**Kick-off memo: rail-hung roof bolter and arch setter**

Our roadway crews still lift steel arches and drill roof bolts by hand, close to unsupported coal-mine roof. We'll build our own machine for them. It hangs from monorail under the arches already set, because the floor belongs to the loader and conveyor. It lifts the next roof bars, and drills and bolts the roof. We need six a year.

**Roadway and track**
- Near-level road. Arches are 5.8 m wide, 4.0 m high and 1.1 m apart, in V32 trough, 171 × 137 mm.
- Arches are set by hand. Expect errors of 100 mm along the road, 30 mm in height and 40 mm sideways.
- The rail is I 140 E, 155 mm high with a 68 mm flange. No hanger should carry more than 40 kN.
- The machine, without track, weighs no more than 14 t.

**Work**
- Lift 1,000 kg of bars and mesh. Bars are V32 or TH 44 (172 × 148 mm).
- Drill two roof holes at once, up to 2.5 m ahead of the last arch. Each drill needs 20.8 kN of thrust over 1.8 m of travel, with our 2.2 m steels (22 mm hexagon).
- Give the crew places to stand one arch bay ahead of the last arch, on either side, each for 250 kg.

**Supply and safety**
- 1,000 V three-phase, 90 kW.
- Firedamp is possible: electrical equipment to IEC 60079.
- Operators' places guarded to ISO 14122-3.

**Cost and shop**
This is a middle-priced machine. Spend where a failure would stop a heading, and save elsewhere. We are a steel fabrication shop with a small crew. Six a year won't pay for dies or casting patterns. Our own fitters repair the machine underground, so wearing parts must come off with hand tools.

---

## What the roadway and the drills ask

The drills set the loads. Each feed must stand firm against the rock while it pushes with 20.8 kN, so I set it with 28 kN. That force acts at the end of a long boom. The machine then hands it to hand-set arches, which are flexible.

## Hanging from arches that are never in line

1. **Two rails, 660 mm apart.** A single rail is lighter, but a drill working to one side would roll the machine about it.

2. **The track is adjusted, not the machine.** T-bars slide 125 mm either way along the road. Packers in slotted sleepers give 40 mm up or down. A turnbuckle stay gives 50 mm to each side. All three exceed the arch errors.

3. **Load-carrying trolleys stand 1,350 mm or more apart.** That exceeds the 1,100 mm arch pitch, so two trolley centres never fall in one bay. Neighbours can still share the hanger between them. With payload the machine weighs about 13 t, or 127 kN. Four trolley pairs share that, on average 32 kN a pair.

4. **It steps by cylinder and locks by shape.** Two 63/40 cylinders move it 800 mm a step. At 180 bar they push with 112 kN and pull with 67 kN, half the machine's weight, so ample on a near-level road. Spring-applied 32 mm bolts enter slots in the rail web, every 200 mm. Friction clamps would depend on clean rail.

5. **Two roof bracers steady the frame.** Each pushes with 30 kN (80 mm bore, 60 bar). Its skid is 2.3 m long, so it always lies on two arches.

## Three booms and two floors in one arch

6. **One central boom for bars, one drill boom on each side.** A shared boom would have to change tools and couldn't drill two holes at once.

7. **Two platforms slide forward separately by 1.8 m.** A fixed floor that long would always stand under the work. The arch boom passes down through the 420 mm between their rubbing bars; its collar is 370 mm wide. Fully out, 250 kg at the front puts 8.2 kNm on two stringers. Each has a section modulus of about 114 cm³, so an evenly shared payload adds 36 MPa.

8. **The drill booms telescope by 1.2 m.** In mid-step and drawn in, the left drill stands 2.2 m ahead of the last arch, short of the target. Fully out it reaches 3.4 m.

## Holding a drill at full reach

9. **Lift: 160 mm cylinders.** The setting force gives 28 × 5.15 = 144 kNm at the boom root, and weights add an estimated 65 kNm, 209 in all. With the boom level, the cylinder gives 362 kN × 0.572 m = 207 kNm at 180 bar, 2 short. Shut in by its load valve it holds 230 at the 200 bar relief, only a tenth above a sum with estimated weights. Roof holes at the crown need a boom near level. Raised to 35°, the arm falls to 395 mm and the moment to 143 kNm, so full thrust at full reach isn't available there.

10. **Swing: 160/70 cylinders.** A feed leaning 45° asks for 28 × 0.71 × 5.45 = 108 kNm. The weakest case, pulling at an end of the range, gives 293 kN × 0.39 m = 114 kNm.

11. **Wrist: 100/50 cylinders on 265 mm cranks.** At 150 bar they give 31 kNm near straight. The setting force needs 28 × 0.7 = 20 kNm, plus weight. At 40° nose-down they give only 20 kNm, so full thrust needs a straighter wrist.

12. **Roll and tilt: bought helical rotary actuators.** Cylinders and cranks can't turn the 360° that puts a feed on either side of its boom. The drill stands 860 mm from the roll axis and the stinger 665 mm. The holding load is 20.8 × 0.86 + 7.2 × 0.665 = 23 kNm before the feed's weight, against 32 kNm. Dowels carry this torque, so the bolts only clamp.

13. **Boom boxes: 220 mm inside 280 mm, on PA6 pads.** At the mouth the setting force gives about 79 kNm. Over 447 cm³ that is 177 MPa in the 8 mm inner box, before weights. Local bending under the pads is far worse, by estimate 340 to 570 MPa. S355 would yield at 355, so the drill booms' boxes are S690QL.

14. **Pivots: 42CrMo4 pins of 40, 60 and 80 mm.** The large boom joints turn in flanged bronze bushes. Each pin has a flat against a welded stop, and shims take up the spread of welded forks.

## A 1.8 m stroke under a 4 m roof

15. **A 900 mm cylinder with leaf chains doubles the travel.** A direct cylinder would be at least 3.6 m long when out, longer than the 2.95 m beam. This feed is 3.12 m from foot to stinger tip. A 63 mm cylinder at 160 bar gives 50 kN, so 25 kN at the carriage before weight and friction. The pull chain breaks at 100 kN.

16. **Hole depth is about 1.72 m.** A 2.2 m steel starts 75 mm below the rock.

17. **Opening jaws guide the steel at two places.** The crew lay steels and bolts in from the front.

18. **Four hard-chromed rods guide the feed on bronze shoes.** Their seats are ground after the beam is welded, because welding pulls it out of line.

## Lifting roof bars

19. **The arch boom pulls up with a 125/63 cylinder mounted above it.** Fully out and level, the payload gives 9.81 × 4.61 = 45 kNm and weights add about 20. The cylinder gives 94 kNm there and 74 at 20° down.

20. **Each saddle has a fixed hook and a hydraulic wedge.** A bolted 25 mm insert raises V32 bars to the height of TH 44.

## Oil, power and hoses

- A 180 cm³ pump at about 1,480 rpm and 180 bar would deliver 80 kW, and the motor would draw about 93. A stop screw limits the pump to 170 cm³ and 75 kW.
- The isolator has its own flameproof chamber, so nothing under the main lid is live once it is off.
- Load valves on the cylinders hold the booms if pressure drops.
- The drill hoses run over a drum on the middle slide, so their length stays constant. Their inside bend radius is 70 mm; they need 65.

## Making six a year

- **Plates:** S355, mostly laser-cut, then welded. Outlines and lightening windows cost no tooling.
- **Boom boxes and deck beams:** sawn hollow sections, the drill booms' in S690QL.
- **Pins, bushes, pulleys:** turned from bar.
- **Bosses:** welded in, then reamed in line.
- **Pads and shoes:** milled, and set with shims.
- **Bought:** cylinders, actuators, drills, rails and certified electrical equipment.

## Assembly and service

1. Hang and line up the track; run on the trolleys.
2. Lift and pin the frame, then couple the power pack.
3. Bolt on the deck and roll in the platforms.
4. Pin on the arch boom, then the drill booms.
5. Add actuators, cradles and finished feeds.
6. Hose, wire, flush and test.

Mouth pads unbolt from outside the boom. Steady jaws come off with one nut each. The pull chain is set by two nuts under the feed's foot. A hand-screwed puller is to come with each machine for the bronze bushes; it has still to be drawn. It grips behind a bush, in the gap of 18 mm or more between two. A bush sits with about 30 kN, which an M20 screw gives at some 125 Nm.

## Check against the brief

- **Arch errors:** the track takes them, with 125, 40 and 50 mm. The guard roofs clear a true arch by 65 mm, and one set 30 mm low and 40 mm sideways comes 49 mm nearer. Reaching 50 mm further out, they would be 18 mm short.
- **Hanger load, 40 kN:** missed. The estimate is 20 kN at rest but 45 with both drills thrusting and 51 at the worst. The mine must prove its arches for this. The front load must also be spread over more hangers, perhaps by another trolley pair; the shares have to be worked out. What this section still asks for is not in the model that follows, and all of it holds up its release.
- **Mass, 14 t:** estimated at 12 t; to be weighed.
- **Bars and mesh, 1,000 kg:** the lift cylinder has enough moment over its whole range; boom and head are to be load-tested.
- **Drilling 2.5 m ahead:** reach met near the crown, 3.0 m even at the rear end of a step. Shoulder holes are to be tested.
- **Thrust and travel:** travel met, 2 × 900 mm; thrust missed by estimate. The feed gives 25 kN, 4.2 more than needed. But the drill stands 199 mm from the chain, which loads the shoes, 240 mm apart, with 17 kN at each end. At a friction of 0.1 that costs 3.4 kN, and the drill's weight 0.8, which leaves nothing for the carriage. The shoes must stand further apart, or the relief rise from 160 bar towards 180 if rod and chains allow it. At full reach the local stress under the pads, by estimate 570 MPa at most, stays below the 690 at which the boxes yield. The lift cylinder's hold there isn't shown: boom and feed must be weighed, and a larger bore fitted if they exceed the estimate.
- **Crew one bay ahead:** reach met, 1.48 m at the rear end of a step. The 250 kg load is to be tested. The guard roofs cover only the operators, so what holds the rock above the crew must be settled with the mine.
- **Supply:** 1,000 V met. At its full 90 kW the motor would draw more than the supply gives, so the pump is limited to 75 kW of oil. At 90% efficiency in the pump and 95% in the motor, that draws 88 kW; to be checked.
- **IEC 60079:** the switch box, motor, lamps and the pump's 24 V dump valve are specified as flameproof. The whole machine is still to be assessed.
- **ISO 14122-3:** missed. The rear and side rails stand above 1,100 mm. The side rails leave the last 180 mm at the deck's front open, because the lift cylinder of a boom swung right out would strike them there. A removable end piece must close that gap. The sliding platforms have no railings. They need plug-in rails, since they slide under the deck; the room for these beside the booms has still to be worked out.
- **Wearing parts off with hand tools:** missed in part. Mouth pads, shoes and jaws unbolt, and the puller, once made, will draw the bronze bushes, but the tail pads need the inner box drawn out. The outer boxes need openings over the tail pads, with covers flush inside so that the pads don't catch. The strength of the cut boxes is still unknown.
- **No dies or patterns:** met.
- **Cost:** not costed.

Other weak spots: the booms can strike the arches or each other, and only the operators' eyes prevent it. Limit valves on swing and lift, their settings still open, must bar the angles that always strike, but they can't sense the telescope or the feed. So only one boom may be moved at a time, while the other operator watches at his stop button. The arch boom's hose loop reaches 233 mm from the centreline, so it can rub on the right platform when that is out. Its hoses must lie one above another, inside the collar's half-width of 185 mm, or they may chafe through and burst. That leaves 20 mm beside the lift cylinder's lugs, to be tried with the real hoses. Weld fatigue is unproven and must be calculated for booms and frame; S690QL doesn't improve it. The platforms' stop-button cables hang low in mid-stroke and need a keeper that follows 1.8 m of travel, still to be designed.

design.py (build123d, millimetres) builds the pieces and their assembly, and ends with product, the parts list, where each made piece names the folder of its shop programs. Its other words: bodies: what moves as one, the first standing still; joins: how the copies of a body hold; joints: a tree, each at 0 in the pose drawn; stops: copies that meet at the end of a range; loops: pins that close a linkage; couples: gears, screws, belts and cables; cables: drawn only; order: each copy with the way it comes from, and how far; show: about six seconds of the product at work; stands: false if it is held, hung or bolted down; mounted: what a wall, door or bench holds; carries: the load of its use; yearly: how many are made in a year; spec: the ratings, loads, sizes and flows of such a product; drives: what moves each axis; tools: tool points with their payload. Part 1 of 7:

FILE: design.py
"""Rail-hung arch setter and roof bolter: one arch boom, two drill booms with feeds, two sliding platforms."""
import math
from collections import namedtuple

from build123d import *


X, Y, Z = Vector(1, 0, 0), Vector(0, 1, 0), Vector(0, 0, 1)  # toward the face, to the left, up
SIDES = {"right": -1, "left": 1}
CLEAR = {3: 3.2, 6: 6.6, 8: 9, 10: 11, 12: 13.5, 16: 17.5, 20: 22, 24: 26}  # bolt clearance holes
WELD_PLAY = 0.4  # of a boss or tube in the hole that it is welded into
EDGE_BREAK = 0.3  # on cut edges that a hand meets
TRIM_T = 8  # knee rails, and the feeds' hoods and trays
SHIM_T = 1  # under shoes; changed for a thinner or thicker one to set the play
LINER_D, LINER_WALL, LINER_L = 150, 6, 20  # rubber liners where hoses pass a plate

# ---- Track. The rail is I 140 E; the arch is a V32 trough section, its three lapped segments one piece
# The arches give, so the rails share a trolley among them. A crown carries 40 kN at rest, 90 with both drills thrusting and 102 at the worst:
# 170, 380 and 435 MPa in an arch that is not yet packed to the rock, of 550
ARCH_PITCH, ARCH_COUNT, ARCH_W, ARCH_H = 1100, 10, 171, 137
ARCH_FLANGE, ARCH_FLOOR, ARCH_SOLE = 16, 16, 56
STRUT_ANGLE, STRUT_D, STRUT_CLAW, STRUT_GRIP, STRUT_BAYS = 16, 42, 16, 28, 2  # struts space the newest arches, so many degrees down the right leg
STRUT_SCREWS = [s * (ARCH_PITCH - ARCH_W + STRUT_GRIP) / 2 for s in (-1, 1)]
CROWN_R, CROWN_Z, CROWN_ANGLE, LEG_R = 2480, 1450, 45, 3900
LAP_CLAMPS, LAP_CLAMP_L, LAP_CLAMP_T = (2, 7), 50, 8  # degrees down each leg
CLAMP_T, CLAMP_BOLT_Y, CLAMP_LOW_Z, CLAMP_SPACER_D = 8, 150, 3780, 60
CLAMP_HIGH_Z = CROWN_Z + math.sqrt((CROWN_R + ARCH_H / 2 + 12) ** 2 - CLAMP_BOLT_Y ** 2)  # the upper bolts ride on the arch
CLAMP_BOLTS = [(s * CLAMP_BOLT_Y, z) for s in (-1, 1) for z in (CLAMP_LOW_Z, CLAMP_HIGH_Z)]
# A hanger carries half of that; its twin straps and bolts break at over 500 kN
STRAP_T, STRAP_R, STRAP_LOW_Z, STRAP_HIGH_Z, STRAP_PITCH = 12, 42, 3510, 3750, 60
HANGER_LUG_T, STAY_D, STAY_BODY, STAY_EYE_D, STAY_EYE_T = 25, 42, 210, 64, 20  # at each arch a diagonal stay takes the side thrust of both rails
# Under hand-set arches the track is lined up straight: 125 either way along the roadway on the rails' T-bars,
# 40 up or down by the packers in the sleeper's slots, which come in steps of 2, and 50 to either side by screwing the stay
CLAMP_SLOT, SLEEPER_HOLE, SLEEPER_HOLES = (180, 70), 32, range(-220, 221, 55)  # lightening
TEE_L, TEE_NECK, TEE_HEAD, TEE_PLAY = 300, 36, 20, 2
SLEEPER_H, SLEEPER_JAW, HANGER_TAKE_UP, PACKER_PLAY = 70, 55, 40, 1
HANGER_X = [-k * ARCH_PITCH for k in range(ARCH_COUNT)]
RAIL_Y, RAIL_Z, RAIL_H = 330, 3205, 155
RAIL_W, RAIL_WEB, RAIL_FLANGE = 68, 7, 16
RAIL_TOP = RAIL_Z + RAIL_H
TEE_Z = RAIL_TOP + TEE_NECK + TEE_HEAD / 2
RAIL_FRONT, RAIL_L, RAIL_SECTIONS = 500, 2 * ARCH_PITCH, ARCH_COUNT // 2  # the machine stands on four sections while the fifth is carried to the front
RAIL_JOINT, RAIL_JOINT_Z, RAIL_GAP = 60, RAIL_TOP + 50, 2  # the joint's bolt behind a section's front; the gap between two sections
LOCK_PITCH, LOCK_D, LOCK_SLOT = 200, 32, (48, 40)  # slots in the web for the positive locks
BUFFER_X, BUFFER_T = (RAIL_FRONT - LOCK_PITCH / 2, RAIL_FRONT - RAIL_SECTIONS * RAIL_L + LOCK_PITCH / 2), 25

# ---- Pivots: pins e8 in H8 bores, each kept from turning by a flat on its head and a welded stop; flanged bronze bushes in welded bosses, greased between the two
PIN_XS, PIN_S, PIN_L, PIN_XL, PIN_PLAY = 24, 40, 60, 80, 0.08
# A fork of rolled plates may come 2.7 wider than drawn, so its pin stands 3 proud. The cap seats on the pin, and shim rings are picked to leave the float
PIN_FLOAT, PIN_SHIM_T, PIN_SHIM_PLAY = 0.5, 2.5, 0.2
PIN_SHIMS = {PIN_XS: ("Axle shim", 40), PIN_S: ("Small pin shim", 50), PIN_L: ("Large pin shim", 75),
             PIN_XL: ("Root pin shim", 100)}  # outside diameters; DIN 988 but for the smallest
PIN_RIM, PIN_HEAD, PIN_THREAD = 8, 8, 22
PIN_FLAT, PIN_STOP_W, PIN_STOP_L, PIN_STOP_GAP = 2, 15, 36, 0.5  # the flat lies this far outside the shank
BUSH_L, BUSH_WALL, BUSH_RIM = 60, 5, 14
BUSH_FLANGE, BUSH_PRESS, BUSH_OVER = 5, 0.09, 0.08  # the bore closes to size when the bush is pressed in
BOSS_D, ROOT_BOSS_D, EAR_BOSS_D, ROOT_EYE_R = 90, 120, 70, 85
FORK_S, FORK_L, FORK_TIP, FORK_ROOT = 100, 150, 220, 302  # clear widths
LUG_S_T, LUG_L_T, LUG_S_H = 20, 25, 70
LUG_L_H, LUG_LAP, CHEEK_T = 100, 100, 15
SPAN_S, SPAN_L = FORK_S + 2 * LUG_S_T, FORK_L + 2 * LUG_L_T
SPAN_TIP, SPAN_ROOT = FORK_TIP + 2 * CHEEK_T, FORK_ROOT + 2 * LUG_L_T
BOSS_SHORT = 2 * BUSH_FLANGE + 2  # by which a boss is shorter than its fork
TONGUE_Z = 52.5  # the middles of a knuckle's tongues, above and below that of their boss
FORK_LEVER, SPAN_LEVER = 2 * TONGUE_Z - LUG_L_T, 2 * TONGUE_Z + LUG_L_T
CAP_D, CAP_T, CAP_HOLE, CAP_SCREWS = 90, 5, 44, (-33, 33)  # red caps over inspection holes

# ---- Trolleys
ROLLER_D, ROLLER_L, ROLLER_X = 110, 44, (-130, 130)
ROLLER_Z = RAIL_Z + RAIL_FLANGE + ROLLER_D / 2
HITCH_Z, HITCH_X, TROLLEY_L = 3100, 170, 460
TROLLEY_T, TIE_L, TIE_T, TIE_BOLTS = 15, 360, 25, (-150, 150)
TROLLEY_HOLE, TROLLEY_HOLE_Z = 70, 3140  # lightening, between the pins
SPAN_TROLLEY = FORK_S + 2 * TROLLEY_T
TIE_Z = RAIL_Z - 2 - TIE_T / 2  # the tie also keeps the trolley from lifting
TROLLEY_X, PACK_TROLLEY_X, ANCHOR_X = (-850, -2200, -4400), -7200, -6200
LOCK_L, LOCK_STROKE, LOCK_BOLTS, LOCK_FLANGE = 170, 80, (-48, 48), 15
TRAVEL = (-400, 400)

# ---- Frame: a box girder with two cross webs, its inside
GIRDER_FRONT, GIRDER_CHIN, GIRDER_REAR = -620, -1400, -4700
GIRDER_TOP, GIRDER_LOW, NOSE_LOW = 2975, 2560, 2850
GIRDER_T, SKIN_T, SKIN_INSET, CHIN_T = 10, 8, 10, 5
KEEL_T, KEEL_RING_D, OUTRIGGER_T = 15, 150, 20
FORK_KEEL, FORK_OUTRIGGER, KEEL_RING_T = SPAN_ROOT - 2 * KEEL_T, SPAN_L - 2 * OUTRIGGER_T, LUG_L_T - KEEL_T
GIRDER_IN, GIRDER_OUT = RAIL_Y - GIRDER_T / 2, RAIL_Y + GIRDER_T / 2
WEB_X, WEB_T, WEB_Y, WEB_LOW = (-2200, -4200), 20, 900, 2250  # front faces of the two cross webs
SOLE_L, SOLE_T, WEB_RIB_L, REAR_WEB_T, REAR_SOLE_T = 340, 25, 250, 6, 15
FRONT_SOLE_L, FRONT_SOLE_Y = 560, 400  # the front sole is the beam that takes 433 kN from each lower king pin
BULKHEAD_X, BULKHEAD_HOLE = (WEB_X[0] - WEB_T / 2, -3090, WEB_X[1] - WEB_T / 2), (-170, 2720)
SPLICE_T, SPLICE_BOLTS = 25, [(y, z) for y in (-385, 385) for z in (2600, 2710, 2820, 2930)]  # a rigid coupling, for straight track
GIRDER_WINDOW_Y, GIRDER_WINDOWS = 150, [(-960, -710), (-1520, -1080), (-2020, -1680), (-2820, -2380), (-4120, -3680), (-4580, -4300)]
GIRDER_HOSE_HOLE, WEB_HOSE_HOLE = (-3800, 2700), (520, 2600)
LAMP_Y, LAMP_Z, LAMP_FOOT, NOSE_T = 230, 2905, 68, 12
GUARD_X, GUARD_L, GUARD_IN, GUARD_OUT = -3850, 900, 1000, 1590  # rockfall guards, 2 m above the deck; they clear an arch set low and sideways
GUARD_Z, GUARD_T, GUARD_RIBS = 3170, 6, (-250, 250)
BRACER_X, BRACER_LEAN, BRACER_SEAT_R = -3300, 25, 1400
BRACER_GAP, BRACER_SPARE = 5, 100  # to the arches as drawn; stroke left when set
BRACER_SEAT, BRACER_SEAT_T, BRACER_RIB_T = 200, 25, 10
BRACER_BOLT, BRACER_FLANGE_AT = 65, 480
SKID_L, SKID_PAD_T, SKID_BAR_Y, SKID_BAR_L = 2 * ARCH_PITCH + 100, 20, 115, 1060  # it always lies on two arches; the bar keeps it from turning

# ---- Deck and platforms
POST, POST_WALL, POST_Y, POST_X = 120, 4, 750, (-2400, -4400)
POST_FLANGE, POST_FLANGE_T, POST_BOLT = 220, 15, 85
BRACER_TIP_R = math.sqrt((CROWN_R - ARCH_H / 2 - 2 * POST_WALL) ** 2 - (POST / 2 - 2 * POST_WALL) ** 2) + 2 * POST_WALL - POST - SKID_PAD_T - BRACER_GAP
DECK_X, DECK_Z, DECK_T = (-1400, -2400, -3400, -4400), 1040, 2.5  # cross beams and their underside
BEARER_WALL, SHEET_T = 3, 3
GUIDE_H, GUIDE_W, GUIDE_T, GUIDE_FLANGE, GUIDE_R = 135.4, 53, 12.7, 23, 4  # mast profile Standard 3 NbV
BEARING_D, BEARING_L, BEARING_PLAY = 88.4, 45, 0.3  # its combined bearing; the side roller is set to the web by an eccentric
GUIDE_FRONT, GUIDE_L = -1340, 3120
PLATFORM_IN, PLATFORM_OUT, PLATFORM_LOW = 220, 1800, 785  # the arch boom goes down between them
PLATFORM_FRONT, PLATFORM_L = 80, 4320
PLATFORM_W, PLATFORM_Y = PLATFORM_OUT - PLATFORM_IN, (PLATFORM_OUT + PLATFORM_IN) / 2
STRINGER_H, STRINGER_W, STRINGER_T = 240, 85, 4
FENDERS, FENDER_W = (170, 1270), 50  # rubbing bars on the inner stringer, behind the front
JOIST_W, JOIST_H, JOIST_WALL = 120, 80, 2.5
GUIDE_OFF = BEARING_L + BEARING_PLAY + GUIDE_T  # from a stringer's face to the back of its guide
DECK_Y = PLATFORM_OUT + GUIDE_OFF
PLATFORM_ROLLERS, JOISTS = (3340, 4150), (80, 1440, 2400, 2880, 4260)  # behind the platform's front
FLOOR_T, FLOOR_RIB_H, FLOOR_RIB_T, FLOOR_RIBS = 2.5, 70, 4, (450, 760, 1070, 1780, 2060, 3400)
FLOOR_TAIL_L = 540  # the floor ends under the deck even at full stroke
TOE_GAP, TOE_H = 4, 70  # a guard closes the gap where the platforms run under the deck
PLATFORM_STOP, FLOOR_HOLE_Y = (-1220, 640), 560  # behind the front, inward from the middle
CREW_STOP_BOLTS, BUTTON_PAD_T = (-42, 42), 10
PLATFORM_ROLLER_Z, DOUBLER_T = DECK_Z - GUIDE_H + GUIDE_FLANGE + BEARING_D / 2, 12
DOUBLER_W, DOUBLER_EDGE = 80, 15  # it spreads a roller's load over the height of the web
JOIST_TOP = PLATFORM_LOW + STRINGER_H - STRINGER_T
PLATFORM_RAM_Z = JOIST_TOP - JOIST_H - LUG_S_H
FASCIA_T, BUMPER_T = 10, 6
BUMPER_BOLTS = [(y, z) for y in (-680, -410, -140, 140, 410, 680) for z in (-55, 75)]
BUMPER_LUGS, BUMPER_LUG_Z = range(-550, 551, 275), (55, 110)
PLATFORM_CAPS = {"right": -570, "left": -470}
WING_FROM, WING_L, WING_W = 530, 850, 650
WING_H, WING_T = 270, 4
RAILING_D, RAILING_WALL, RAILING_R, RAILING_X = 42, 2, 130, (-3930, -2675)  # the front one ends short of a swung boom's lift cylinder
RAILING_L, RAILING_H, RAILING_Y, RAILING_FOOT_T = 1135, 1105, 1790, 20
REAR_RAILING_X, REAR_RAILING_L, REAR_RAILING_H, REAR_RAILING_R, CORNER_RAILING_X = DECK_X[-1] - 25, 310, 1105, 110, -4335
KNEE_H, TOE_PLATE_H, TOE_PLATE_Y, TOE_NOTCH = 585, 105, RAILING_Y + 55, (450, 640)
GATE_BAR, GATE_L, GATE_H, GATE_PLATE_T, GATE_GAP, GATE_PIN = 30, 510, 540, 8, 2, 16
GATE_X, GATE_Y = DECK_X[-1] + (POST - GATE_BAR) / 2, RAILING_Y - REAR_RAILING_L - (RAILING_D + GATE_BAR) / 2 - GATE_PLATE_T - GATE_GAP
STEP_Y, STEP_W, STEP_D, STEP_T, STEP_RISE = 1210, 420, 80, 8, 280  # two steps under each gate, the lower 600 above the floor
CONSOLE_X, CONSOLE_Y, CONSOLE_L, CONSOLE_W = -3250, 1340, 760, 400  # the operator stands behind it, facing his boom
CONSOLE_H, CONSOLE_T, CONSOLE_TOP_T = 600, 2, 5
DECK_RIB_IN, DECK_RIB_OUT = JOIST_W / 2, RAILING_Y - JOIST_W / 2  # in each bay, cross ribs run from the middle sill to the outer two
BANK_L, BANK_W, BANK_SECTIONS = 600, 150, 17
VALVE_BOLTS, STOP_AT, STOP_BOLTS = [(x, y) for x in (-325, 325) for y in (-60, 60)], (0, 165), (-55, 55)

OUTER_W, INNER_W, OUTER_WALL, BOX_WALL = 280, 220, 12, 8
BOX_R, INNER_R, BOX_TAIL = 25, 15, 110
DRILL_BOX_H, ARCH_BOX_H, BOX_STEP = 280, 220, OUTER_W - INNER_W
DRILL_BOX_L, ARCH_BOX_L = 2400, 1900  # root pin to mouth
INNER_L, BASE_PIN_GAP = {"Drill": 2830, "Arch": 2100}, 50  # inner boxes; from their tails, drawn in, to the cylinder's pin
TIP_OUT, TIP_REACH, TIP_PIN = 850, {"Drill": 200, "Arch": 450}, 720  # tip pivot: from the mouth when drawn in, from the inner box's end, from the rod's pin
PAD_L, PAD_W, PAD_SHIM_T, PAD_PLAY = 200, 120, 1, 1  # each shim is picked from 0.5 to 3 mm to suit the boxes as rolled
PAD_T = BOX_STEP / 2 - OUTER_WALL - PAD_SHIM_T - PAD_PLAY
PAD_AT, PAD_SCREWS, PAD_SINK, PAD_SHIM_TRIM = 65, (-45, 45), 8, 3
PAD_COUNTERBORE, PAD_SLEEVE, INSERT_L, GREASE_AT = 15, 11, 8, 1150  # nipples behind the mouth grease the pads' ways
COLLAR_T, COLLAR_RIM, LOOP_T = 20, 45, 15
BOX_DOUBLER_AT, BOX_DOUBLER_L, BOX_DOUBLER_W, BOX_DOUBLER_T = 1460, 400, 248, 15  # over the arch boom's tail pad at full reach
LOOP_H, LOOPS_AT, BOX_HOSE_HOLE = 72, {"Drill": (430, 100), "Arch": (1050, 820)}, 50
BOX_COVER_AT, BOX_COVER_L, BOX_COVER_W, BOX_COVER_T = 300, 320, 190, 4  # behind the drill booms' mouths
BOX_COVER_BOLTS, BOX_COVER_HOLE = [(x, y) for x in (-140, 0, 140) for y in (-75, 75)], 64
CRANK, TILT_BASE, APRON_T, APRON_L = 265, (-760, -300), 8, 410
APRON_Z = TILT_BASE[1] - LUG_S_H

# ---- Arch boom and head
ARCH_ROOT, ARCH_RAM_BASE, ARCH_RAM_EYE = (-1220, 1285), (-1470, 1935), 1550
ARCH_LIFT, ARCH_OUT, HEAD_TILT = 47, 550, 3
HEAD_IN, HEAD_T, HEAD_SIDE_T, HEAD_TAIL, HEAD_CHIN = 180, 12, 8, -520, 910
HEAD_NOSE, HEAD_TOP, HEAD_LOW = 1230, 385, 12
HEAD_CRANK_ANGLE, HEAD_LEG_ANGLE, HEAD_LEG_L = -55, 60, 280
NOSE_H, NOSE_L, NOSE_WALL = 220, 560, 5
HEAD_CRANK = (CRANK * math.cos(math.radians(HEAD_CRANK_ANGLE)), CRANK * math.sin(math.radians(HEAD_CRANK_ANGLE)))
STRIP_T, HEAD_CAPS = 6, [(-70, 305), (570, 305)]
STRIP_BOLTS = [(x, 232) for x in range(-400, 900, 140)] + [(x, 355) for x in range(-170, 900, 320)]
SADDLE_X, SADDLE_T, SADDLE_L = (290, 1030), 15, 400
SADDLE_BOLTS, SADDLE_CHEEK_Y = [(x, y) for x in (-140, 70) for y in (-55, 55)], 85
BAR_W, BAR_H = 172, 148  # TH 44, the heaviest roof bar
SADDLE_INSERT_T, SADDLE_INSERT_BOLTS = 25, (-50, 50)
SADDLE_SEAT, HOOK_REACH, HOOK_SLOPE = 15, 20, 1 / 4  # the seat's height above the base; the hook over the arch's rear flange
# The clamp drives a wedge over the front flange: 8.8 kN at the 70 bar of its port relief, which presses the arch down with 19 kN and back under the hook.
# It stands where it meets a straight bar; the stroke that is left takes up 4 mm of rolling tolerance and wear.
WEDGE_AT, WEDGE_L, WEDGE_W, WEDGE_H = 115, 140, 96, 60
WEDGE_D, WEDGE_STROKE, WEDGE_SPARE, WEDGE_BOLTS = 32, 80, 24, [(x, y) for x in (132, 180) for y in (-35, 35)]
WEDGE_RAMP, WEDGE_RISE, WEDGE_TIP = 60, 10, WEDGE_AT - 3 - WEDGE_STROKE + WEDGE_SPARE
SHELF_FROM = WEDGE_AT - 3
SADDLE_SHELF = SADDLE_SEAT + BAR_H - WEDGE_RISE * (1 - (BAR_W / 2 - WEDGE_TIP) / WEDGE_RAMP) + (WEDGE_D - WEDGE_H) / 2

# ---- Drill booms
SWING_X, SWING_Y, LIFT_Z, LIFT_X = -2000, 750, 2850, 300
KING_Z, KNUCKLE_BACK, KNUCKLE_T, KNUCKLE_R = (20, -485), 95, 20, 110
KNUCKLE_Z, KNUCKLE_HOLE_Z = (-710, KNUCKLE_R), -240
LIFT_RAM_BASE, LIFT_RAM_EYE = (200, -620), 1300  # an arm of 570 mm with the boom level
SWING_ARM, SWING_ARM_ANGLE, SWING_RAM_BASE = 480, 70, (-3260, 1150)
SWING_LEVER = (SWING_ARM * math.cos(math.radians(SWING_ARM_ANGLE)), SWING_ARM * math.sin(math.radians(SWING_ARM_ANGLE)))
WRIST_X, WRIST_FACE, WRIST_PLATE_T, ARM_X = 300, 150, 25, 90
HOUSING_H, HOUSING_REAR, HOUSING_T = 300, -600, 8
CROSS_R, GUSSET_Z, GUSSET_T = 80, 98, 12
CROSS_BOSS_D, CROSS_TAIL, CROSS_WEBS, CROSS_WEB_T = 110, -90, (-75, 235), 20  # the cross is a closed box from end to end, for 26 kNm of torsion
LEVER_ROOT, LEVER_LOBE = (-280, 45), 85  # the wrist levers stand on the face and on a lobe of it
ROLL_L, ROLL_D, ROLL_FLANGE, ROLL_PCD = 410, 270, 360, 320
ROLL_HUB_PCD, ROLL_PILOT, ROLL_PORT_Y = 200, 140, 100
# Dowels carry the roll's 32 kNm holding torque at both flanges, 53 kN each; the bolts only clamp
DOWEL_D, DOWEL_L, DOWEL_PRESS, FLANGE_DOWELS, HUB_DOWELS = 16, 40, 0.02, 4, 6
ROLL_SPIGOT, ROLL_SPIGOT_L = 70, 8
TILT_L, TILT_D, TILT_FLANGE = 270, 260, 350
TILT_PCD, TILT_HUB_PCD, TILT_PILOT = 310, 170, 110
ACTUATOR_FLANGE_T, ACTUATOR_BOLTS, HUB_BOLTS, PILOT_PLAY = 25, 8, 12, 0.3
YOKE_AT, YOKE_SIDE, YOKE_T = 250, 170, 20
YOKE_H, YOKE_RIB_T = 360, 12
Pose = namedtuple("Pose", "swing lift out pitch wrist roll tilt feed platform")
POSES = {"right": Pose(-34, -19, 380, 14, 11, 22.5, -15, 100, 0), "left": Pose(-5.5, -16.5, 920, 20, 11, 184.5, 166.5, 520, 1800)}

# ---- Feeds: x toward the drill, z along the beam from its foot. They take a drill steel of 2.2 m, whose bit stays beyond the top steady.
# Steels and bolts are laid in from the front with the steadies open; the bolt's nut and its dolly then pass between the open jaws.
BEAM_W, BEAM_H, BEAM_T, BEAM_SIDE_T = 153, 110, 8, 9.5  # at the rods' seats
ROD_SEAT, ROD_SEAT_W = 0.5, 29  # the beam is welded from bright flats and pressed straight; the four seats are then ground this deep, straight and parallel within 0.05
FOOT_T, FOOT_BACK, BEAM_TOP, TOP_T = 20, -75, 2950, 25
ROD_D, ROD_X, ROD_PLAY = 30, 37, 0.2
ROD_FLAT, ROD_SINK, ROD_SCREWS = 3, 10, range(270, 2750, 275)
ROD_Y = (BEAM_W + ROD_D) / 2 - ROD_FLAT
SHOE_L, SHOE_W, SHOE_H = 200, 44, 40
SHOE_LIP, SHOE_SCREWS, SHOE_GREASE = 5, (-70, 70), 6.5
EAR_IN, EAR_T = ROD_Y - SHOE_LIP + SHOE_H + SHIM_T, 12
CRADLE_BACK, CRADLE_T, CRADLE_LOW = -210, 20, 260
CRADLE_TOP, TILT_Z = 1790, 1310
CRADLE_SHOES, CRADLE_CAPS = (CRADLE_LOW + 115, CRADLE_TOP - 115), [(-135, 400), (-135, 1470)]
SHIFT_AT, SHIFT_BASE, SHIFT_LUG = (-138, 70), 890, 2780
SHIFT_OUT, SEAT_T = 700, 20
CRADLE_STOP, SHIFT_PORT = (-140, 950), (SHIFT_AT[1] - 52, SHIFT_BASE + 155)
FEED_RAM_X, FEED_RAM_BASE, FEED_STUD, FEED_HOSE_HOLE = -9, 530, 40, (38, 70)
SLIDE_IN, SLIDE_T, SLIDE_LOW = ROD_X + SHOE_W / 2, 15, 1585
SLIDE_L, CARRIAGE_LOW, CARRIAGE_L = 280, 220, 450
CARRIAGE_SHOES, CARRIAGE_EDGE = (105, CARRIAGE_L - 105), -160
COVER_T, COVER_H, COVER_BOLT_Y, COVER_BOLTS = 12, 180, ROD_Y + 35, (-60, 0, 60)
END_AXLE_AT = 75
END_PULLEY_Z, COVER_Z = [(FOOT_T + z, BEAM_TOP - z) for z in (END_AXLE_AT, COVER_H / 2)]
# The pull chain, LH 1066, breaks at 100 kN and carries 25; the return chain, LH 0866, breaks at 67 kN and carries 17.
# Treads are five pitches or more, and grooves 1.05 times the chain's width: ISO 4347.
Chain = namedtuple("Chain", "d w bolt stud clevis")  # height and width; its bolt's thread, thread length and head
PULL_CHAIN, RETURN_CHAIN = Chain(15, 33, 16, 45, 35), Chain(12, 28, 12, 65, 28)
CHAIN_Y, CHAIN_END_Y, CHAIN_ANCHOR_Z = -52, 24, 2775
ANCHOR_T, CHAIN_SLACK, CHAIN_PLAY = 25, 22, 2
PULL_LUG_Z, PULL_LUG_T, PULL_BOLT_GAP = 400, 40, 2  # the bolt is screwed into the lug to within a turn of its head
PULL_TAKE_UP, TENSION_TAIL = 50, 36  # the pull chain is set and locked by two nuts under the beam's foot
TENSION_FLAT = 7  # a set screw on this flat keeps the rod from twisting the chain
TENSION_L = FEED_RAM_BASE + PULL_TAKE_UP + TENSION_TAIL
PULLEY_RIM, PULLEY_LIP, PULLEY_FLOAT, PULLEY_PRESS = 3, 6, 0.5, 0.05
PULL_Z, RETURN_Z, RETURN_Y = 100, 215, (CHAIN_Y + CHAIN_END_Y) / 2  # the pull pulley stands on the cylinder's axis
PULL_W, PULLEY_W = [chain.w + CHAIN_PLAY + 2 * PULLEY_RIM for chain in (PULL_CHAIN, RETURN_CHAIN)]
CHAIN_X, PULLEY_BACK = SLIDE_IN - PULLEY_FLOAT - PULLEY_W / 2, SLIDE_IN - 2 * PULLEY_FLOAT - PULLEY_W
Pulley = namedtuple("Pulley", "tread bore axle w bush")
END_PULLEY = Pulley(-2 * CHAIN_Y - RETURN_CHAIN.d, 34, 30, PULLEY_W, 30)
SLIDE_PULLEY = Pulley(CHAIN_END_Y - CHAIN_Y - RETURN_CHAIN.d, 27, PIN_XS, PULLEY_W, 30)
PULL_PULLEY = Pulley(-2 * CHAIN_Y - PULL_CHAIN.d, 40, 30, PULL_W, 40)
BLOCK_T, BLOCK_BACK, BLOCK_H, RETURN_T = 50, -45, 165, 10  # the fork and the cheek that carry the middle slide's pulleys
KEEPER_T, KEEPER_W, KEEPER_BOLTS = 6, 64, [(34, -16), (34, 16)]
SPAN_END, SPAN_PULL = BEAM_H / 2 + SLIDE_IN + COVER_T, SLIDE_IN + SLIDE_T - BLOCK_BACK - PIN_FLOAT
SPAN_SLIDE = SLIDE_IN + SLIDE_T - PULLEY_BACK + RETURN_T
DRILL_X, DRILL_Y, DRILL_W = 190, -50, 180
DRILL_LOW, DRILL_L, DRILL_FOOT = 205, 615, 22
DRILL_BOLTS = [(y, z) for y in (DRILL_Y - 80, DRILL_Y + 80) for z in (235, 325, 415)]
SHIELD_W, SHIELD_H, SHIELD_L = 192, 180, 70
SHIELD_T, SHIELD_CAP_T, SHIELD_BOLTS = 5, 20, (-40, 40)
STEADY_GAP, STEADY_BORE, JAW_T, JAW_OPEN = 70, 36, 15, 70
JAW_PIVOTS, JAW_SHAFT, JAW_SQUARE, JAW_FLOAT = {"right": (-72, -35), "left": (-72, 35)}, 25, 17, 1  # from the drill's axis
JAW_MOTOR_W, JAW_MOTOR_H, JAW_MOTOR_SCREWS = 60, 65, [(-22, -22), (22, 22)]
HOOD_X, HOOD_W, HOOD_Y, HOOD_R = SLIDE_IN + SLIDE_T + TRIM_T, 130, -170, 110
HOOD_T, HOOD_LEGS, HOOD_TOP = 5, (55, 200), 230
HOOP_X, HOOP_R, HOOP_W, HOOPS_Z = 20, 72, 10, (-40, 30)
DRILL_HOSE_D, DRILL_HOSE_X, DRILL_PORT_Z = 16, range(103, 200, 22), 495  # SAE 100R17 DN10, 210 bar, least bend radius 65
DRUM_D, DRUM_Y, DRUM_Z = 140, -238, HOOD_TOP - HOOD_R - HOOD_T
DRUM_AXLE, DRUM_PLAY, DRUM_FLOAT, DRUM_LIP, DRUM_GROOVE = PIN_XS, 0.5, 1, 10, 17
TRAY_Z, TRAY_T, TRAY_BACK = FOOT_T + COVER_H - 12, 12, -10
TRAY_FRONT, TRAY_SIDE, TRAY_TOP = 215, -345, 420
MANIFOLD_Y, MANIFOLD_H, MANIFOLD_BOLTS = -280, 68, [(85, -250), (180, -250)]
STINGER_AT, STINGER_D, STINGER_H = (-5, 45), 140, 90
KNOB_D, KNOB_H = 75, 55

# ---- Power pack
PACK_FRONT, PACK_L, PACK_Y = GIRDER_REAR - 2 * SPLICE_T, 2950, 950
PACK_Z, PACK_T, PACK_BEAMS = 2250, 6, (-5050, -5950)
PACK_RIB_H, PACK_RIBS = 80, (-6900, -7620)  # beside the bolts of the switch box
PACK_WINDOWS = [(-5660, -880, -5130, -400), (-6860, -880, -6280, -400), (-7560, -880, -7010, -400),
                (-5870, 400, -5320, 880), (-6750, 400, -6220, 880), (-7190, 400, -6940, 880), (-7560, 400, -7320, 880),
                (-5870, -280, -5130, 280), (-6860, -280, -6030, 280), (-7560, -280, -6940, 280), (-4970, -880, -4810, -400), (-4970, 400, -4810, 880)]
MOTOR_AT, MOTOR_H, MOTOR_BOLTS = (-5550, -660), 280, [(x, y) for x in (-190, -609) for y in (-228.5, 228.5)]  # IEC 280M feet
PUMP_FLANGE, PUMP_PCD, PUMP_BOLTS, PUMP_FLANGE_T = 550, 500, 8, 22  # IEC flange FF500
TANK_AT, TANK_L, TANK_W, TANK_H = (-5700, 650), 1640, 500, 430
TANK_T, TANK_FOOT_T, TANK_RING_T = 3, 12, 8
TANK_FEET, TANK_BOLT_Y, FILTER_X = (-450, 450), 275, -400
FILTER_D, FILTER_PCD, FILTER_RING_D, MANHOLE_RING_D = 130, 170, 210, 370
BAFFLE_X, MANHOLE_D, MANHOLE_PCD, MANHOLE_T = 100, 280, 324, 12  # the cleaning cover opens on both sides of the baffle
DRAIN_Z, DRAIN_T = TANK_T + 11, 20
SUCTION_AT, SUCTION_D, SUCTION_L, SUCTION_Z, SUCTION_VALVE_L = 480, 76, 100, 2425, 160  # at: from the pump's flange
COOLER_AT, COOLER_BOLTS = (-7030, 650), [(x, y) for x in (-220, 220) for y in (-110, 110)]
BOX_AT, BOX_L, BOX_H = (-7300, -440), 660, 540
BOX_D, BOX_T, BOX_BACK_T = 330, 16, 22  # walls, back and lid stay under 210 MPa at the 10 bar type test
BOX_RIM, BOX_RIM_T, BOX_LID_T, KEY_BUSH_L = 40, 25, 25, 30
BOX_FOOT_H, BOX_FOOT_T, BOX_BOLTS = 60, 15, [(x, z) for x in (-360, 360) for z in (50, 245)]
TRAY_BOLTS = [*((TANK_AT[0] + x, TANK_AT[1] + s * TANK_BOLT_Y) for x in TANK_FEET for s in (-1, 1)),
              *((COOLER_AT[0] + x, COOLER_AT[1] + y) for x, y in COOLER_BOLTS), *((BOX_AT[0] + x, BOX_AT[1] - z) for x, z in BOX_BOLTS)]
GEAR_Z, GEAR_T, GEAR_BOLTS = 32, 6, [(x, y) for x in (-290, 290) for y in (-230, 230)]
# The trailing cable ends at the isolator, in a flameproof chamber of its own on top: with the isolator off, nothing under the main lid is live
CHAMBER_AT, CHAMBER_L, CHAMBER_H, CHAMBER_FLOOR = (70, 475), 360, 240, 160
CHAMBER_BOLTS = [(x, y) for x in (-200, -70, 70, 200) for y in (-140, 140)] + [(x, 0) for x in (-200, 200)]
NECK_AT, NECK_W, SUPPLY_AT = (205, 270), 70, (410, 290)  # x and depth of the line bushing; height and depth of the trailing cable
CABLE_ANCHOR_X, CABLE_ANCHOR_BOLTS, ANCHOR_PAD_T, ANCHOR_FOOT_T = -265, (-45, 45), 25, 15
KEY_D, KEY_PLAY, KEY_SQUARE, KEY_L, GLAND_PITCH = 24, 0.15, 16, 20, 1.5
KEY_TOP = BOX_D + BOX_RIM_T + BOX_LID_T + KEY_BUSH_L + 1 + KEY_L - CHAMBER_FLOOR  # above the isolator's foot
POWER_D, CONTROL_D, CORES_D = 25, 12, 16
EARTH_AT, EARTH_SCREWS = {"motor": (170, 30, GEAR_Z + GEAR_T), "supply": (-40, 565, CHAMBER_FLOOR)}, (-40, 40)
LID_BOLTS = [(x, y) for x in range(-350, 351, 140) for y in (-290, 290)] + [(x, y) for x in (-350, 350) for y in (-145, 0, 145)]
GLANDS = {"motor": (32, 120, 250), "dump valve": (20, 10, 280), "lamps": (20, 10, 210), "right stop": (20, -130, 280),
          "left stop": (20, -130, 210), "oil switch": (20, -200, 280), "methane": (20, -200, 210)}  # thread, height, depth
GEAR = {"Isolator": (CHAMBER_AT, (150, 160, 130)), "Contactor": ((-20, 100), (190, 240, 170)),
        "Control supply": ((-210, 130), (120, 180, 120)), "Safety relay": ((130, -155), (200, 120, 110))}  # place, size
BARRIER_AT, BARRIER_T, BARRIER_GAP, BARRIER_HOLE = (15, -55), 2, 1, (-110, 205)  # its corner; an earthed screen round the intrinsically safe wiring, IEC 60079-11
BOARD_AT, BOARD_L, BOARD_W = (-160, -150), 110, 80
BOARD_T, PILLAR_H = 1.6, 10
BOARD_HOLES = [(x, y) for x in (-50, 50) for y in (-35, 35)]
TERMINALS = {"supply": (-30, 32), "contactor": (0, 32), "dump valve": (28, 32), "lamps": (-25, -32), "safety relay": (22, -32)}

# ---- Bought cylinders, 180 bar: closed is between the pins, or between the end faces if pin is 0.
# Port reliefs limit the push, for long rods, skids and chains: platforms 45 bar, bracers 60, telescopes 70, feeds 160.
# The feed shifts set the stinger at 90 bar and hold it to 130. The wrist cylinders push with 150 bar, as hard as they pull.
# The arch lift is no larger than its load needs, so that it stalls against the roof before the boom is overstrained; it pushes down with 80 bar.
Ram = namedtuple("Ram", "bore rod stroke closed pin base_w eye_w neck", defaults=[0])
RAMS = {
    "Travel": Ram(63, 40, TRAVEL[1] - TRAVEL[0], TROLLEY_X[-1] - ANCHOR_X - 2 * HITCH_X + TRAVEL[0], PIN_S, FORK_S - 2, FORK_S - 2),
    "Platform": Ram(80, 56, 1800, PLATFORM_FRONT - JOISTS[2] - DECK_X[-1], PIN_S, FORK_S - 2, FORK_S - 2),
    "Arch lift": Ram(125, 63, 830, 1210, PIN_XL, FORK_ROOT - 2, OUTER_W - 2),
    "Lift": Ram(160, 90, 690, 1070, PIN_XL, FORK_ROOT - 2, OUTER_W - 2),
    "Swing": Ram(160, 70, 560, 980, PIN_XL, FORK_OUTRIGGER - 2, FORK_LEVER - 2, 30),
    **{f"{kind} telescope": Ram(100, 70, 1200, BASE_PIN_GAP + INNER_L[kind] + TIP_REACH[kind] - TIP_PIN, PIN_S, OUTER_W - 2 * OUTER_WALL - 2,
                                INNER_W - 2 * BOX_WALL - 2)
       for kind in INNER_L},
    "Crank": Ram(80, 40, 385, 580, PIN_S, FORK_TIP - 2, FORK_S - 2),
    "Wrist": Ram(100, 50, 345, 594, PIN_S, FORK_TIP - 2, FORK_S - 2),
    "Shift": Ram(63, 40, 800, SHIFT_LUG - SHIFT_BASE - SHIFT_OUT, 0, 0, 0),
    "Feed": Ram(63, 36, 900, SLIDE_LOW - FEED_RAM_BASE, 0, 0, 0),
    "Bracer": Ram(80, 63, 600, BRACER_TIP_R + BRACER_GAP + BRACER_SPARE - 600 - BRACER_SEAT_R + BRACER_FLANGE_AT, 0, 0, 0),
}
RAM_THREAD = 30  # depth of the M20 holes in plain-ended cylinders
VALVE_W, VALVE_H, VALVE_L, VALVE_AT = 50, 30, 90, 70  # the load valve on each barrel
PINS = {  # diameter, span
    "Eye pin": (PIN_S, SPAN_S), "Telescope rod pin": (PIN_S, INNER_W), "Cheek pin": (PIN_S, SPAN_TIP), "Telescope base pin": (PIN_S, OUTER_W),
    "Tip pin": (PIN_L, SPAN_TIP), "Fork pin": (PIN_XL, SPAN_L), "Lever pin": (PIN_XL, SPAN_LEVER), "Boom pin": (PIN_XL, OUTER_W + 2 * LUG_L_T),
    "Root pin": (PIN_XL, SPAN_ROOT), "End axle": (END_PULLEY.axle, SPAN_END), "Slide axle": (SLIDE_PULLEY.axle, SPAN_SLIDE),
    "Pull axle": (PULL_PULLEY.axle, SPAN_PULL), "Drum axle": (DRUM_AXLE, HOOD_W + 2 * TRIM_T), "Trolley pin": (PIN_S, SPAN_TROLLEY),
}

S355, S690, CRMO, BRONZE = "structural steel S355", "structural steel S690QL", "alloy steel 42CrMo4", "phosphor bronze"
INOX, NYLON = "stainless steel 304", "PA6"
GREEN, WHITE, RED = "#3f9e58 paint", "#ecebe6 paint", "#c0281e paint"
GREY, BLUE, DARK = "#8d908c paint", "#3d7683 paint", "#3c3f3c paint"
PIECES = {}


# ================================================================ Sketch helpers
def made(name, material, finish):
    """Enters the function's piece in the parts list as one that the shop makes."""
    PIECES[name] = {"folder": name.lower().replace(" ", "_"), "material": material, "finish": finish}
    return lambda function: function


def bought(name, what, finish, **more):
    PIECES[name] = {"bought": what, "finish": finish, "material": "steel", **more}
    return lambda function: function


def tapped(d, start, way, depth, pitch=None, male=False):
    pitch = pitch or {6: 1, 8: 1.25, 10: 1.5, 12: 1.75, 16: 2, 20: 2.5, 24: 3}[d]
    return {"male": male, "d": d, "pitch": pitch, "from": list(start), "to": list(Vector(start) + way * depth)}


def at(x=0, y=0, z=0, up=Z, right=None):
    """A place whose z points along up and whose x points along right."""
    return Plane((x, y, z), right if right is not None else Y if abs(up.X) > 0.9 else X, up).location


def xz(x, y, z):
    return at(x, y, z, -Y, X)


def yz(x, y, z):
    return at(x, y, z, X, Y)


def ring(pcd, count):
    return [(pcd / 2 * math.cos(a), pcd / 2 * math.sin(a)) for a in (2 * math.pi * (k + 0.5) / count for k in range(count))]


def square(half):
    return [(x, y) for x in (-half, half) for y in (-half, half)]


def outline(*nodes):
    """Adds a face, anticlockwise through corners (x, y) and round the outside of circles (x, y, r)."""
    nodes = [(Vector(n[0], n[1]), n[2] if len(n) > 2 else 0) for n in nodes]
    tangents, edges = [], []
    for (a, ra), (b, rb) in zip(nodes, nodes[1:] + nodes[:1]):
        angle = math.atan2((b - a).Y, (b - a).X) - math.acos((ra - rb) / (b - a).length)
        normal = Vector(math.cos(angle), math.sin(angle))
        tangents.append((a + normal * ra, b + normal * rb, angle))
    for (centre, r), before, after in zip(nodes, tangents[-1:] + tangents, tangents):
        if r:
            middle = before[2] + (after[2] - before[2]) % (2 * math.pi) / 2
            edges.append(Edge.make_three_point_arc(before[1], centre + Vector(math.cos(middle), math.sin(middle)) * r, after[0]))
        edges.append(Edge.make_line(after[0], after[1]))
    add(Face(Wire(edges)))


def panel(x0, y0, x1, y1, r=0, mode=Mode.ADD):
    with Locations(((x0 + x1) / 2, (y0 + y1) / 2)):
        RectangleRounded(x1 - x0, y1 - y0, r, mode=mode) if r else Rectangle(x1 - x0, y1 - y0, mode=mode)


def window(x0, y0, x1, y1, r=15):
    panel(x0, y0, x1, y1, r, Mode.SUBTRACT)


def holes(d, *points):
    with Locations(*points):
        Circle(d / 2, mode=Mode.SUBTRACT)


def cap_holes(*points):
    """An inspection hole with the two tapped holes of its cap."""
    holes(CAP_HOLE, *points)
    holes(6, *[(x, y + dy) for x, y in points for dy in CAP_SCREWS])


def keyhole(x, y, d):
    """Lets a cylinder's barrel through, with its valve toward -y."""
    holes(d + 5, (x, y))
    window(x - VALVE_W / 2 - 3, y - d / 2 - VALVE_H - 4, x + VALVE_W / 2 + 3, y, 5)


def hollow(w, h, wall, r):
    RectangleRounded(w, h, r)
    RectangleRounded(w - 2 * wall, h - 2 * wall, r - wall, mode=Mode.SUBTRACT)


def tube(d, bore):
    Circle(d / 2)
    Circle(bore / 2, mode=Mode.SUBTRACT)


def channel(w, h, wall):
    panel(-w / 2, 0, w / 2, h)
    window(wall - w / 2, wall, w / 2 - wall, h + 1, 0)


def folded_u(w, h, t):
    """A sheet folded to a U at an inside radius of 1.5 t, its back on y = 0."""
    r = 1.5 * t
    panel(-w / 2, 0, w / 2, h + 3 * t, r + t)
    window(t - w / 2, t, w / 2 - t, h + 2 * t, r)
    window(-w, h, w, 2 * h, 0)


def turned(*profile):
    """Adds the solid of revolution of (radius, z) points about z."""
    revolve(Face(Wire.make_polygon([(r, 0, z) for r, z in profile])), Axis.Z)


def rod(d, length, place=Location(), mode=Mode.ADD):
    with Locations(place):
        Cylinder(d / 2, length, align=(Align.CENTER, Align.CENTER, Align.MIN), mode=mode)


def drill(d, depth, *places):
    for place in places:
        rod(d, depth, place, Mode.SUBTRACT)


def break_edges(plate):
    """Chamfers the outline and the windows on both faces of a plate, or both ends of a sawn length. Small plates are tumbled instead."""
    faces = plate.faces().sort_by(Axis.Z)
    chamfer([edge for face in (faces[0], faces[-1]) for edge in face.edges() if not edge.is_closed or edge.radius > LINER_D / 2], EDGE_BREAK)


def block(x0, y0, z0, x1, y1, z1, mode=Mode.ADD):
    with Locations((x0, y0, z0)):
        Box(x1 - x0, y1 - y0, z1 - z0, align=Align.MIN, mode=mode)


# ================================================================ Track
@bought("Arch", "roadway arch V32 of S550W, PN-H-93441, 5800 x 4000, with lap clamps", "#6b5238 paint")
def make_arch():
    w, h = ARCH_W / 2, ARCH_H / 2
    half = [(ARCH_SOLE / 2, -h), (w - 30, h - ARCH_FLANGE), (w, h - ARCH_FLANGE), (w, h), (w - 35, h), (22, ARCH_FLOOR - h)]
    trough = half + [(-x, r) for x, r in reversed(half)]
    knee = Pos(0, 0, CROWN_Z) * Rot(CROWN_ANGLE, 0, 0)
    with BuildPart() as p:
        with BuildSketch(Plane(knee * xz(0, 0, CROWN_R))):
            Polygon(*trough, align=None)
        section = p.pending_faces[0]
        revolve(section, Axis((0, 0, CROWN_Z), -X), CROWN_ANGLE)
        revolve(section, Axis((knee * Pos(0, 0, CROWN_R - LEG_R)).position, X), 55)
        for angle in LAP_CLAMPS:
            lap = knee * Pos(0, 0, CROWN_R - LEG_R) * Rot(angle, 0, 0) * xz(0, 0, LEG_R)
            with BuildSketch(Plane(lap)):
                outline((-35, -h - LAP_CLAMP_T), (35, -h - LAP_CLAMP_T), (64, h - 32), (w + 35, h - 32), (w + 35, h + LAP_CLAMP_T),
                        (-w - 35, h + LAP_CLAMP_T), (-w - 35, h - 32), (-64, h - 32))
                Polygon(*reversed(trough[4:8]), align=None, mode=Mode.SUBTRACT)
            extrude(amount=LAP_CLAMP_L / 2, both=True)
            for s in (-1, 1):
                rod(30, 75, lap * at(s * (w + 17), h - 50, 0, Y))
        split(bisect_by=Plane.XY)
        mirror(about=Plane.XZ)
    return p.part


@bought("Arch strut", "arch strut 1100 with two claw clamps for V32", GREY,
        threads=[tapped(12, (x, 0, -ARCH_FLANGE / 2 - STRUT_CLAW), Z, STRUT_CLAW) for x in STRUT_SCREWS])
def make_arch_strut():
    """Along x; a set screw in each claw grips the flange of an arch."""
    half, jaw = (ARCH_PITCH - ARCH_W) / 2, ARCH_FLANGE / 2
    with BuildPart() as p:
        rod(STRUT_D, half, at(up=X))
        block(half - 25, -25, -jaw - STRUT_CLAW, half + STRUT_GRIP, 25, jaw + STRUT_CLAW)
        with BuildSketch(Plane.YZ.offset(half)):
            with Locations((0, jaw - LEG_R - ARCH_H / 2)):
                tube(2 * LEG_R + ARCH_H, 2 * (LEG_R - ARCH_FLANGE) + ARCH_H)
        extrude(amount=STRUT_GRIP, mode=Mode.SUBTRACT)
        drill(12, jaw + STRUT_CLAW, at(STRUT_SCREWS[1], up=-Z))
        mirror(about=Plane.YZ)
    return p.part

@made("Clamp yoke", S355, GREY)
def make_clamp_yoke():
    with BuildPart() as p:
        with BuildSketch():
            outline((-RAIL_Y, STRAP_HIGH_Z, 50), (RAIL_Y, STRAP_HIGH_Z, 50), (CLAMP_BOLT_Y, CLAMP_LOW_Z, 68), (-CLAMP_BOLT_Y, CLAMP_LOW_Z, 68))
            holes(CLAMP_SPACER_D + WELD_PLAY, *CLAMP_BOLTS[::2])
            holes(CLEAR[24], (-RAIL_Y, STRAP_HIGH_Z), (RAIL_Y, STRAP_HIGH_Z))
            with Locations((0, CLAMP_LOW_Z)):
                SlotOverall(*CLAMP_SLOT, mode=Mode.SUBTRACT)
        extrude(amount=HANGER_LUG_T / 2, both=True)
        break_edges(p)
    return p.part


@made("Clamp jaw", S355, GREY)
def make_clamp_jaw():
    with BuildPart() as p:
        with BuildSketch():
            outline(*[(*CLAMP_BOLTS[k], 48) for k in (0, 2, 3, 1)])
            holes(CLEAR[24], *CLAMP_BOLTS)
            window(-100, 3780, 100, 3860)
            window(-100, 3895, 100, 3965)
        extrude(amount=CLAMP_T / 2, both=True)
        break_edges(p)
    return p.part


@made("Clamp spacer", S355, GREY)
def make_clamp_spacer():
    return sleeve(CLAMP_SPACER_D, CLEAR[24], ARCH_W)


@made("Hanger strap", S355, GREY)
def make_hanger_strap():
    with BuildPart() as p:
        with BuildSketch():
            outline((0, STRAP_LOW_Z, STRAP_R), (0, STRAP_HIGH_Z, STRAP_R))
            holes(CLEAR[24], *[(0, z) for z in range(STRAP_LOW_Z, STRAP_HIGH_Z + 1, STRAP_PITCH)])
        extrude(amount=STRAP_T / 2, both=True)
        break_edges(p)
    return p.part


@made("Sleeper", S355, DARK)
def make_sleeper():
    """Holds both rails to gauge by their T-bars, and hangs in the straps by two slotted tongues"""
    low, neck, head = RAIL_TOP + TEE_PLAY, RAIL_TOP + TEE_NECK, RAIL_TOP + TEE_NECK + TEE_HEAD + TEE_PLAY
    end, top = RAIL_Y + RAIL_W / 2 + TEE_PLAY + SLEEPER_JAW, STRAP_LOW_Z + HANGER_TAKE_UP
    with BuildPart() as p:
        with BuildSketch():
            outline((0, low), (end, low), (end, low + SLEEPER_H), (RAIL_Y, top, 45), (2 * RAIL_Y - end, low + SLEEPER_H), (0, low + SLEEPER_H))
            window(RAIL_Y - HANGER_LUG_T / 2 - TEE_PLAY, low, RAIL_Y + HANGER_LUG_T / 2 + TEE_PLAY, head, 0)
            window(RAIL_Y - RAIL_W / 2, neck, RAIL_Y + RAIL_W / 2 + TEE_PLAY, head, 3)
            with Locations((RAIL_Y, STRAP_LOW_Z)):
                SlotCenterToCenter(2 * HANGER_TAKE_UP, CLEAR[24], rotation=90, mode=Mode.SUBTRACT)
            mirror(about=Plane.YZ)
            holes(SLEEPER_HOLE, *[(y, low + SLEEPER_H / 2) for y in SLEEPER_HOLES])
        extrude(amount=HANGER_LUG_T / 2, both=True)
        drill(12, SLEEPER_JAW, *[at(s * end, TEE_Z, 0, -X * s) for s in (-1, 1)])
        break_edges(p)
    return p.part


@made("Hanger packer", S355, GREY)
def make_hanger_packer():
    """Fills the sleeper's slot above the bolt, shut in by the straps"""
    r, half = CLEAR[24] / 2, (CLEAR[24] - PACKER_PLAY) / 2
    with BuildPart() as p:
        with BuildSketch():
            SlotCenterToCenter(2 * HANGER_TAKE_UP, CLEAR[24], rotation=90)
            panel(-half, 24 / 2, half, HANGER_TAKE_UP + 2 * r, mode=Mode.INTERSECT)
        extrude(amount=HANGER_LUG_T / 2, both=True)
    return p.part


@bought("Hanger stay", "turnbuckle strut M30 with two eyes and lock nuts, 640 to 760, 60 kN in tension and compression", DARK, grams=5000)
def make_hanger_stay():
    half = math.hypot(2 * RAIL_Y, STRAP_HIGH_Z - STRAP_LOW_Z) / 2
    with BuildPart() as p:
        with BuildSketch():
            outline((half - 70, -15), (half, 0, STAY_EYE_D / 2), (half - 70, 15))
            holes(CLEAR[24], (half, 0))
        extrude(amount=STAY_EYE_T / 2, both=True)
        rod(30, half - 60, at(up=X))
        rod(STAY_D, STAY_BODY / 2, at(up=X))
        with BuildSketch(Plane.YZ.offset(STAY_BODY / 2)):
            RegularPolygon(23, 6, major_radius=False)
        extrude(amount=15)
        mirror(about=Plane.YZ)
    return p.part


@bought("Hanger bolt", "hexagon bolt with plain shank M24 x 100, grade 10.9", "zinc steel", threads=[tapped(24, (0, 0, -46), -Z, 54, male=True)])
def make_hanger_bolt():
    return make_bolt(24, 100)


@bought("Clamp bolt", "hexagon bolt with plain shank M24 x 220, grade 10.9", "zinc steel", threads=[tapped(24, (0, 0, -147), -Z, 73, male=True)])
def make_clamp_bolt():
    return make_bolt(24, 220)


@bought("Rail", "monorail section I 140 E x 2200 with T-bar hanger lugs for 100 kN, fork joint and lock slots", DARK)
def make_rail():
    top, rear = RAIL_TOP, RAIL_FRONT - RAIL_L
    with BuildPart() as p:
        with BuildSketch(Plane.YZ.offset(rear + RAIL_GAP)):
            panel(-RAIL_WEB / 2, RAIL_Z, RAIL_WEB / 2, top)
            for z in (RAIL_Z, top - RAIL_FLANGE):
                panel(-RAIL_W / 2, z, RAIL_W / 2, z + RAIL_FLANGE)
        extrude(amount=RAIL_L - RAIL_GAP)
        with BuildSketch(*[Plane.YZ.offset(x) for x in HANGER_X[:2]]):
            panel(-HANGER_LUG_T / 2, top, HANGER_LUG_T / 2, TEE_Z)
            panel(-RAIL_W / 2, TEE_Z - TEE_HEAD / 2, RAIL_W / 2, TEE_Z + TEE_HEAD / 2, 4)
        extrude(amount=TEE_L / 2, both=True)
        block(rear - RAIL_JOINT - 45, -RAIL_W / 2, top, rear + 120, RAIL_W / 2, RAIL_JOINT_Z + 40)
        block(rear - RAIL_JOINT - 45, -HANGER_LUG_T / 2, top, rear + 120, HANGER_LUG_T / 2, RAIL_JOINT_Z + 40, Mode.SUBTRACT)
        block(RAIL_FRONT - 2 * RAIL_JOINT, -HANGER_LUG_T / 2, top, RAIL_FRONT, HANGER_LUG_T / 2, RAIL_JOINT_Z + 40)
        drill(CLEAR[24], RAIL_W, *[xz(x - RAIL_JOINT, RAIL_W / 2, RAIL_JOINT_Z) for x in (RAIL_FRONT, rear)])
        with BuildSketch(Plane.XZ):
            with Locations((rear + RAIL_L / 2, ROLLER_Z)):
                with GridLocations(LOCK_PITCH, 0, RAIL_L // LOCK_PITCH, 1):
                    SlotOverall(*LOCK_SLOT)
        extrude(amount=RAIL_WEB, both=True, mode=Mode.SUBTRACT)
    return p.part


@made("Buffer", S355, GREY)
def make_buffer():
    with BuildPart() as p:
        with BuildSketch():
            RectangleRounded(130, RAIL_H - 2 * RAIL_FLANGE - 1, 10)  # the flanges keep it from turning
            holes(CLEAR[24], (0, ROLLER_Z - RAIL_Z - RAIL_H / 2))
        extrude(amount=BUFFER_T / 2, both=True)
    return p.part


# ================================================================ Trolleys
@made("Trolley cheek", S355, GREEN)
def make_trolley_cheek():
    end = TROLLEY_L / 2
    with BuildPart() as p:
        with BuildSketch():
            outline((-HITCH_X, HITCH_Z, 60), (HITCH_X, HITCH_Z, 60), (end, 3210), (ROLLER_X[1], ROLLER_Z, 66), (ROLLER_X[0], ROLLER_Z, 66),
                    (-end, 3210))
            holes(PIN_S, *[(x, HITCH_Z) for x in (-HITCH_X, 0, HITCH_X)])
            holes(24.5, *[(x, ROLLER_Z) for x in ROLLER_X])
            holes(LOCK_D + 0.5, (0, ROLLER_Z))
            holes(12, *[(x, ROLLER_Z) for x in LOCK_BOLTS])
            holes(CLEAR[12], *[(x, TIE_Z) for x in TIE_BOLTS])
            holes(TROLLEY_HOLE, *[(s * HITCH_X / 2, TROLLEY_HOLE_Z) for s in (-1, 1)])
        extrude(amount=TROLLEY_T / 2, both=True)
        break_edges(p)
    return p.part


@made("Trolley tie", S355, GREEN)
def make_trolley_tie():
    with BuildPart() as p:
        with BuildSketch():
            Rectangle(TIE_L, FORK_S)
            window(-120, -30, 120, 30)
        extrude(amount=TIE_T / 2, both=True)
        drill(CLEAR[12], FORK_S, *[at(x, -FORK_S / 2, 0, Y) for x in TIE_BOLTS])
        break_edges(p)
    return p.part


@bought("Track roller", "sealed stud track roller 110, stud M24", "steel", threads=[tapped(24, (0, 0, -5), -Z, 41, male=True)])
def make_track_roller():
    r = ROLLER_D / 2
    with BuildPart() as p:
        turned((0, -46), (11, -46), (12, -45), (12, 0), (28, 0), (28, 8), (r - 2, 8), (r, 10), (r, ROLLER_L - 2), (r - 2, ROLLER_L), (0, ROLLER_L))
    return p.part


LOCK = "spring-applied hydraulic locking cylinder 50/32 x 80, with end-position sequence valve"


@bought("Lock barrel", LOCK, GREEN)
def make_lock_barrel():
    with BuildPart() as p:
        with BuildSketch():
            outline(*[(x, 0, 18) for x in LOCK_BOLTS[:1]], (0, 0, 36), *[(x, 0, 18) for x in LOCK_BOLTS[1:]], (0, 0, 36))
            holes(CLEAR[12], *[(x, 0) for x in LOCK_BOLTS])
        extrude(amount=LOCK_FLANGE)
        rod(62, LOCK_L)
        drill(LOCK_D + 0.2, 30, at())
        drill(50, LOCK_STROKE + 30, at(z=30))
    return p.part


@bought("Lock bolt", LOCK, "chrome")
def make_lock_bolt():
    tip = -SPAN_TROLLEY + 2
    with BuildPart() as p:
        turned((0, tip), (LOCK_D / 2 - 4, tip), (LOCK_D / 2, tip + 6), (LOCK_D / 2, 30), (24.9, 30), (24.9, 60), (0, 60))
    return p.part


# ================================================================ Pins, bushes, bosses and lugs
def pin_proud(d):
    return PIN_FLOAT + (PIN_SHIM_T if d in PIN_SHIMS else 0)


def pin_shim(d):
    return sleeve(PIN_SHIMS[d][1], d + PIN_SHIM_PLAY, PIN_SHIM_T)


def pin(d, span):
    """A pin with a flat on its head, tapped M12 for the cap that keeps it."""
    r, end = (d - PIN_PLAY) / 2, span + pin_proud(d)
    with BuildPart() as p:
        turned((0, -PIN_HEAD), (d / 2 + PIN_RIM - 1, -PIN_HEAD), (d / 2 + PIN_RIM, 1 - PIN_HEAD), (d / 2 + PIN_RIM, 0), (r, 0), (r, end - 3),
               (r - 1, end), (0, end))
        drill(12, PIN_THREAD, at(z=end, up=-Z))
        block(d / 2 + PIN_FLAT, -d, -PIN_HEAD, d, d, 0, Mode.SUBTRACT)
    return p.part


def sleeve(d, bore, length):
    with BuildPart() as p:
        with BuildSketch():
            tube(d, bore)
        extrude(amount=length / 2, both=True)
    return p.part


def boss(d, pin_d, fork):
    """Takes two bushes, with a tapped hole between them for the grease nipple."""
    with BuildPart() as p:
        with BuildSketch():
            tube(d, pin_d + 2 * BUSH_WALL)
        extrude(amount=(fork - BOSS_SHORT) / 2, both=True)
        drill(8, d / 2, at(up=X))
    return p.part


def bush(pin_d):
    r, bore, rim = (pin_d + BUSH_PRESS) / 2 + BUSH_WALL, (pin_d + BUSH_OVER) / 2, pin_d / 2 + BUSH_RIM
    with BuildPart() as p:
        turned((bore, -BUSH_FLANGE), (rim, -BUSH_FLANGE), (rim, 0), (r, 0), (r, BUSH_L - 2), (r - 0.6, BUSH_L), (bore + 1, BUSH_L),
               (bore, BUSH_L - 1))
    return p.part


def pin_cap(pin_d):
    with BuildPart() as p:
        with BuildSketch():
            tube(pin_d + 2 * PIN_RIM, CLEAR[12])
        extrude(amount=PIN_HEAD / 2, both=True)
    return p.part
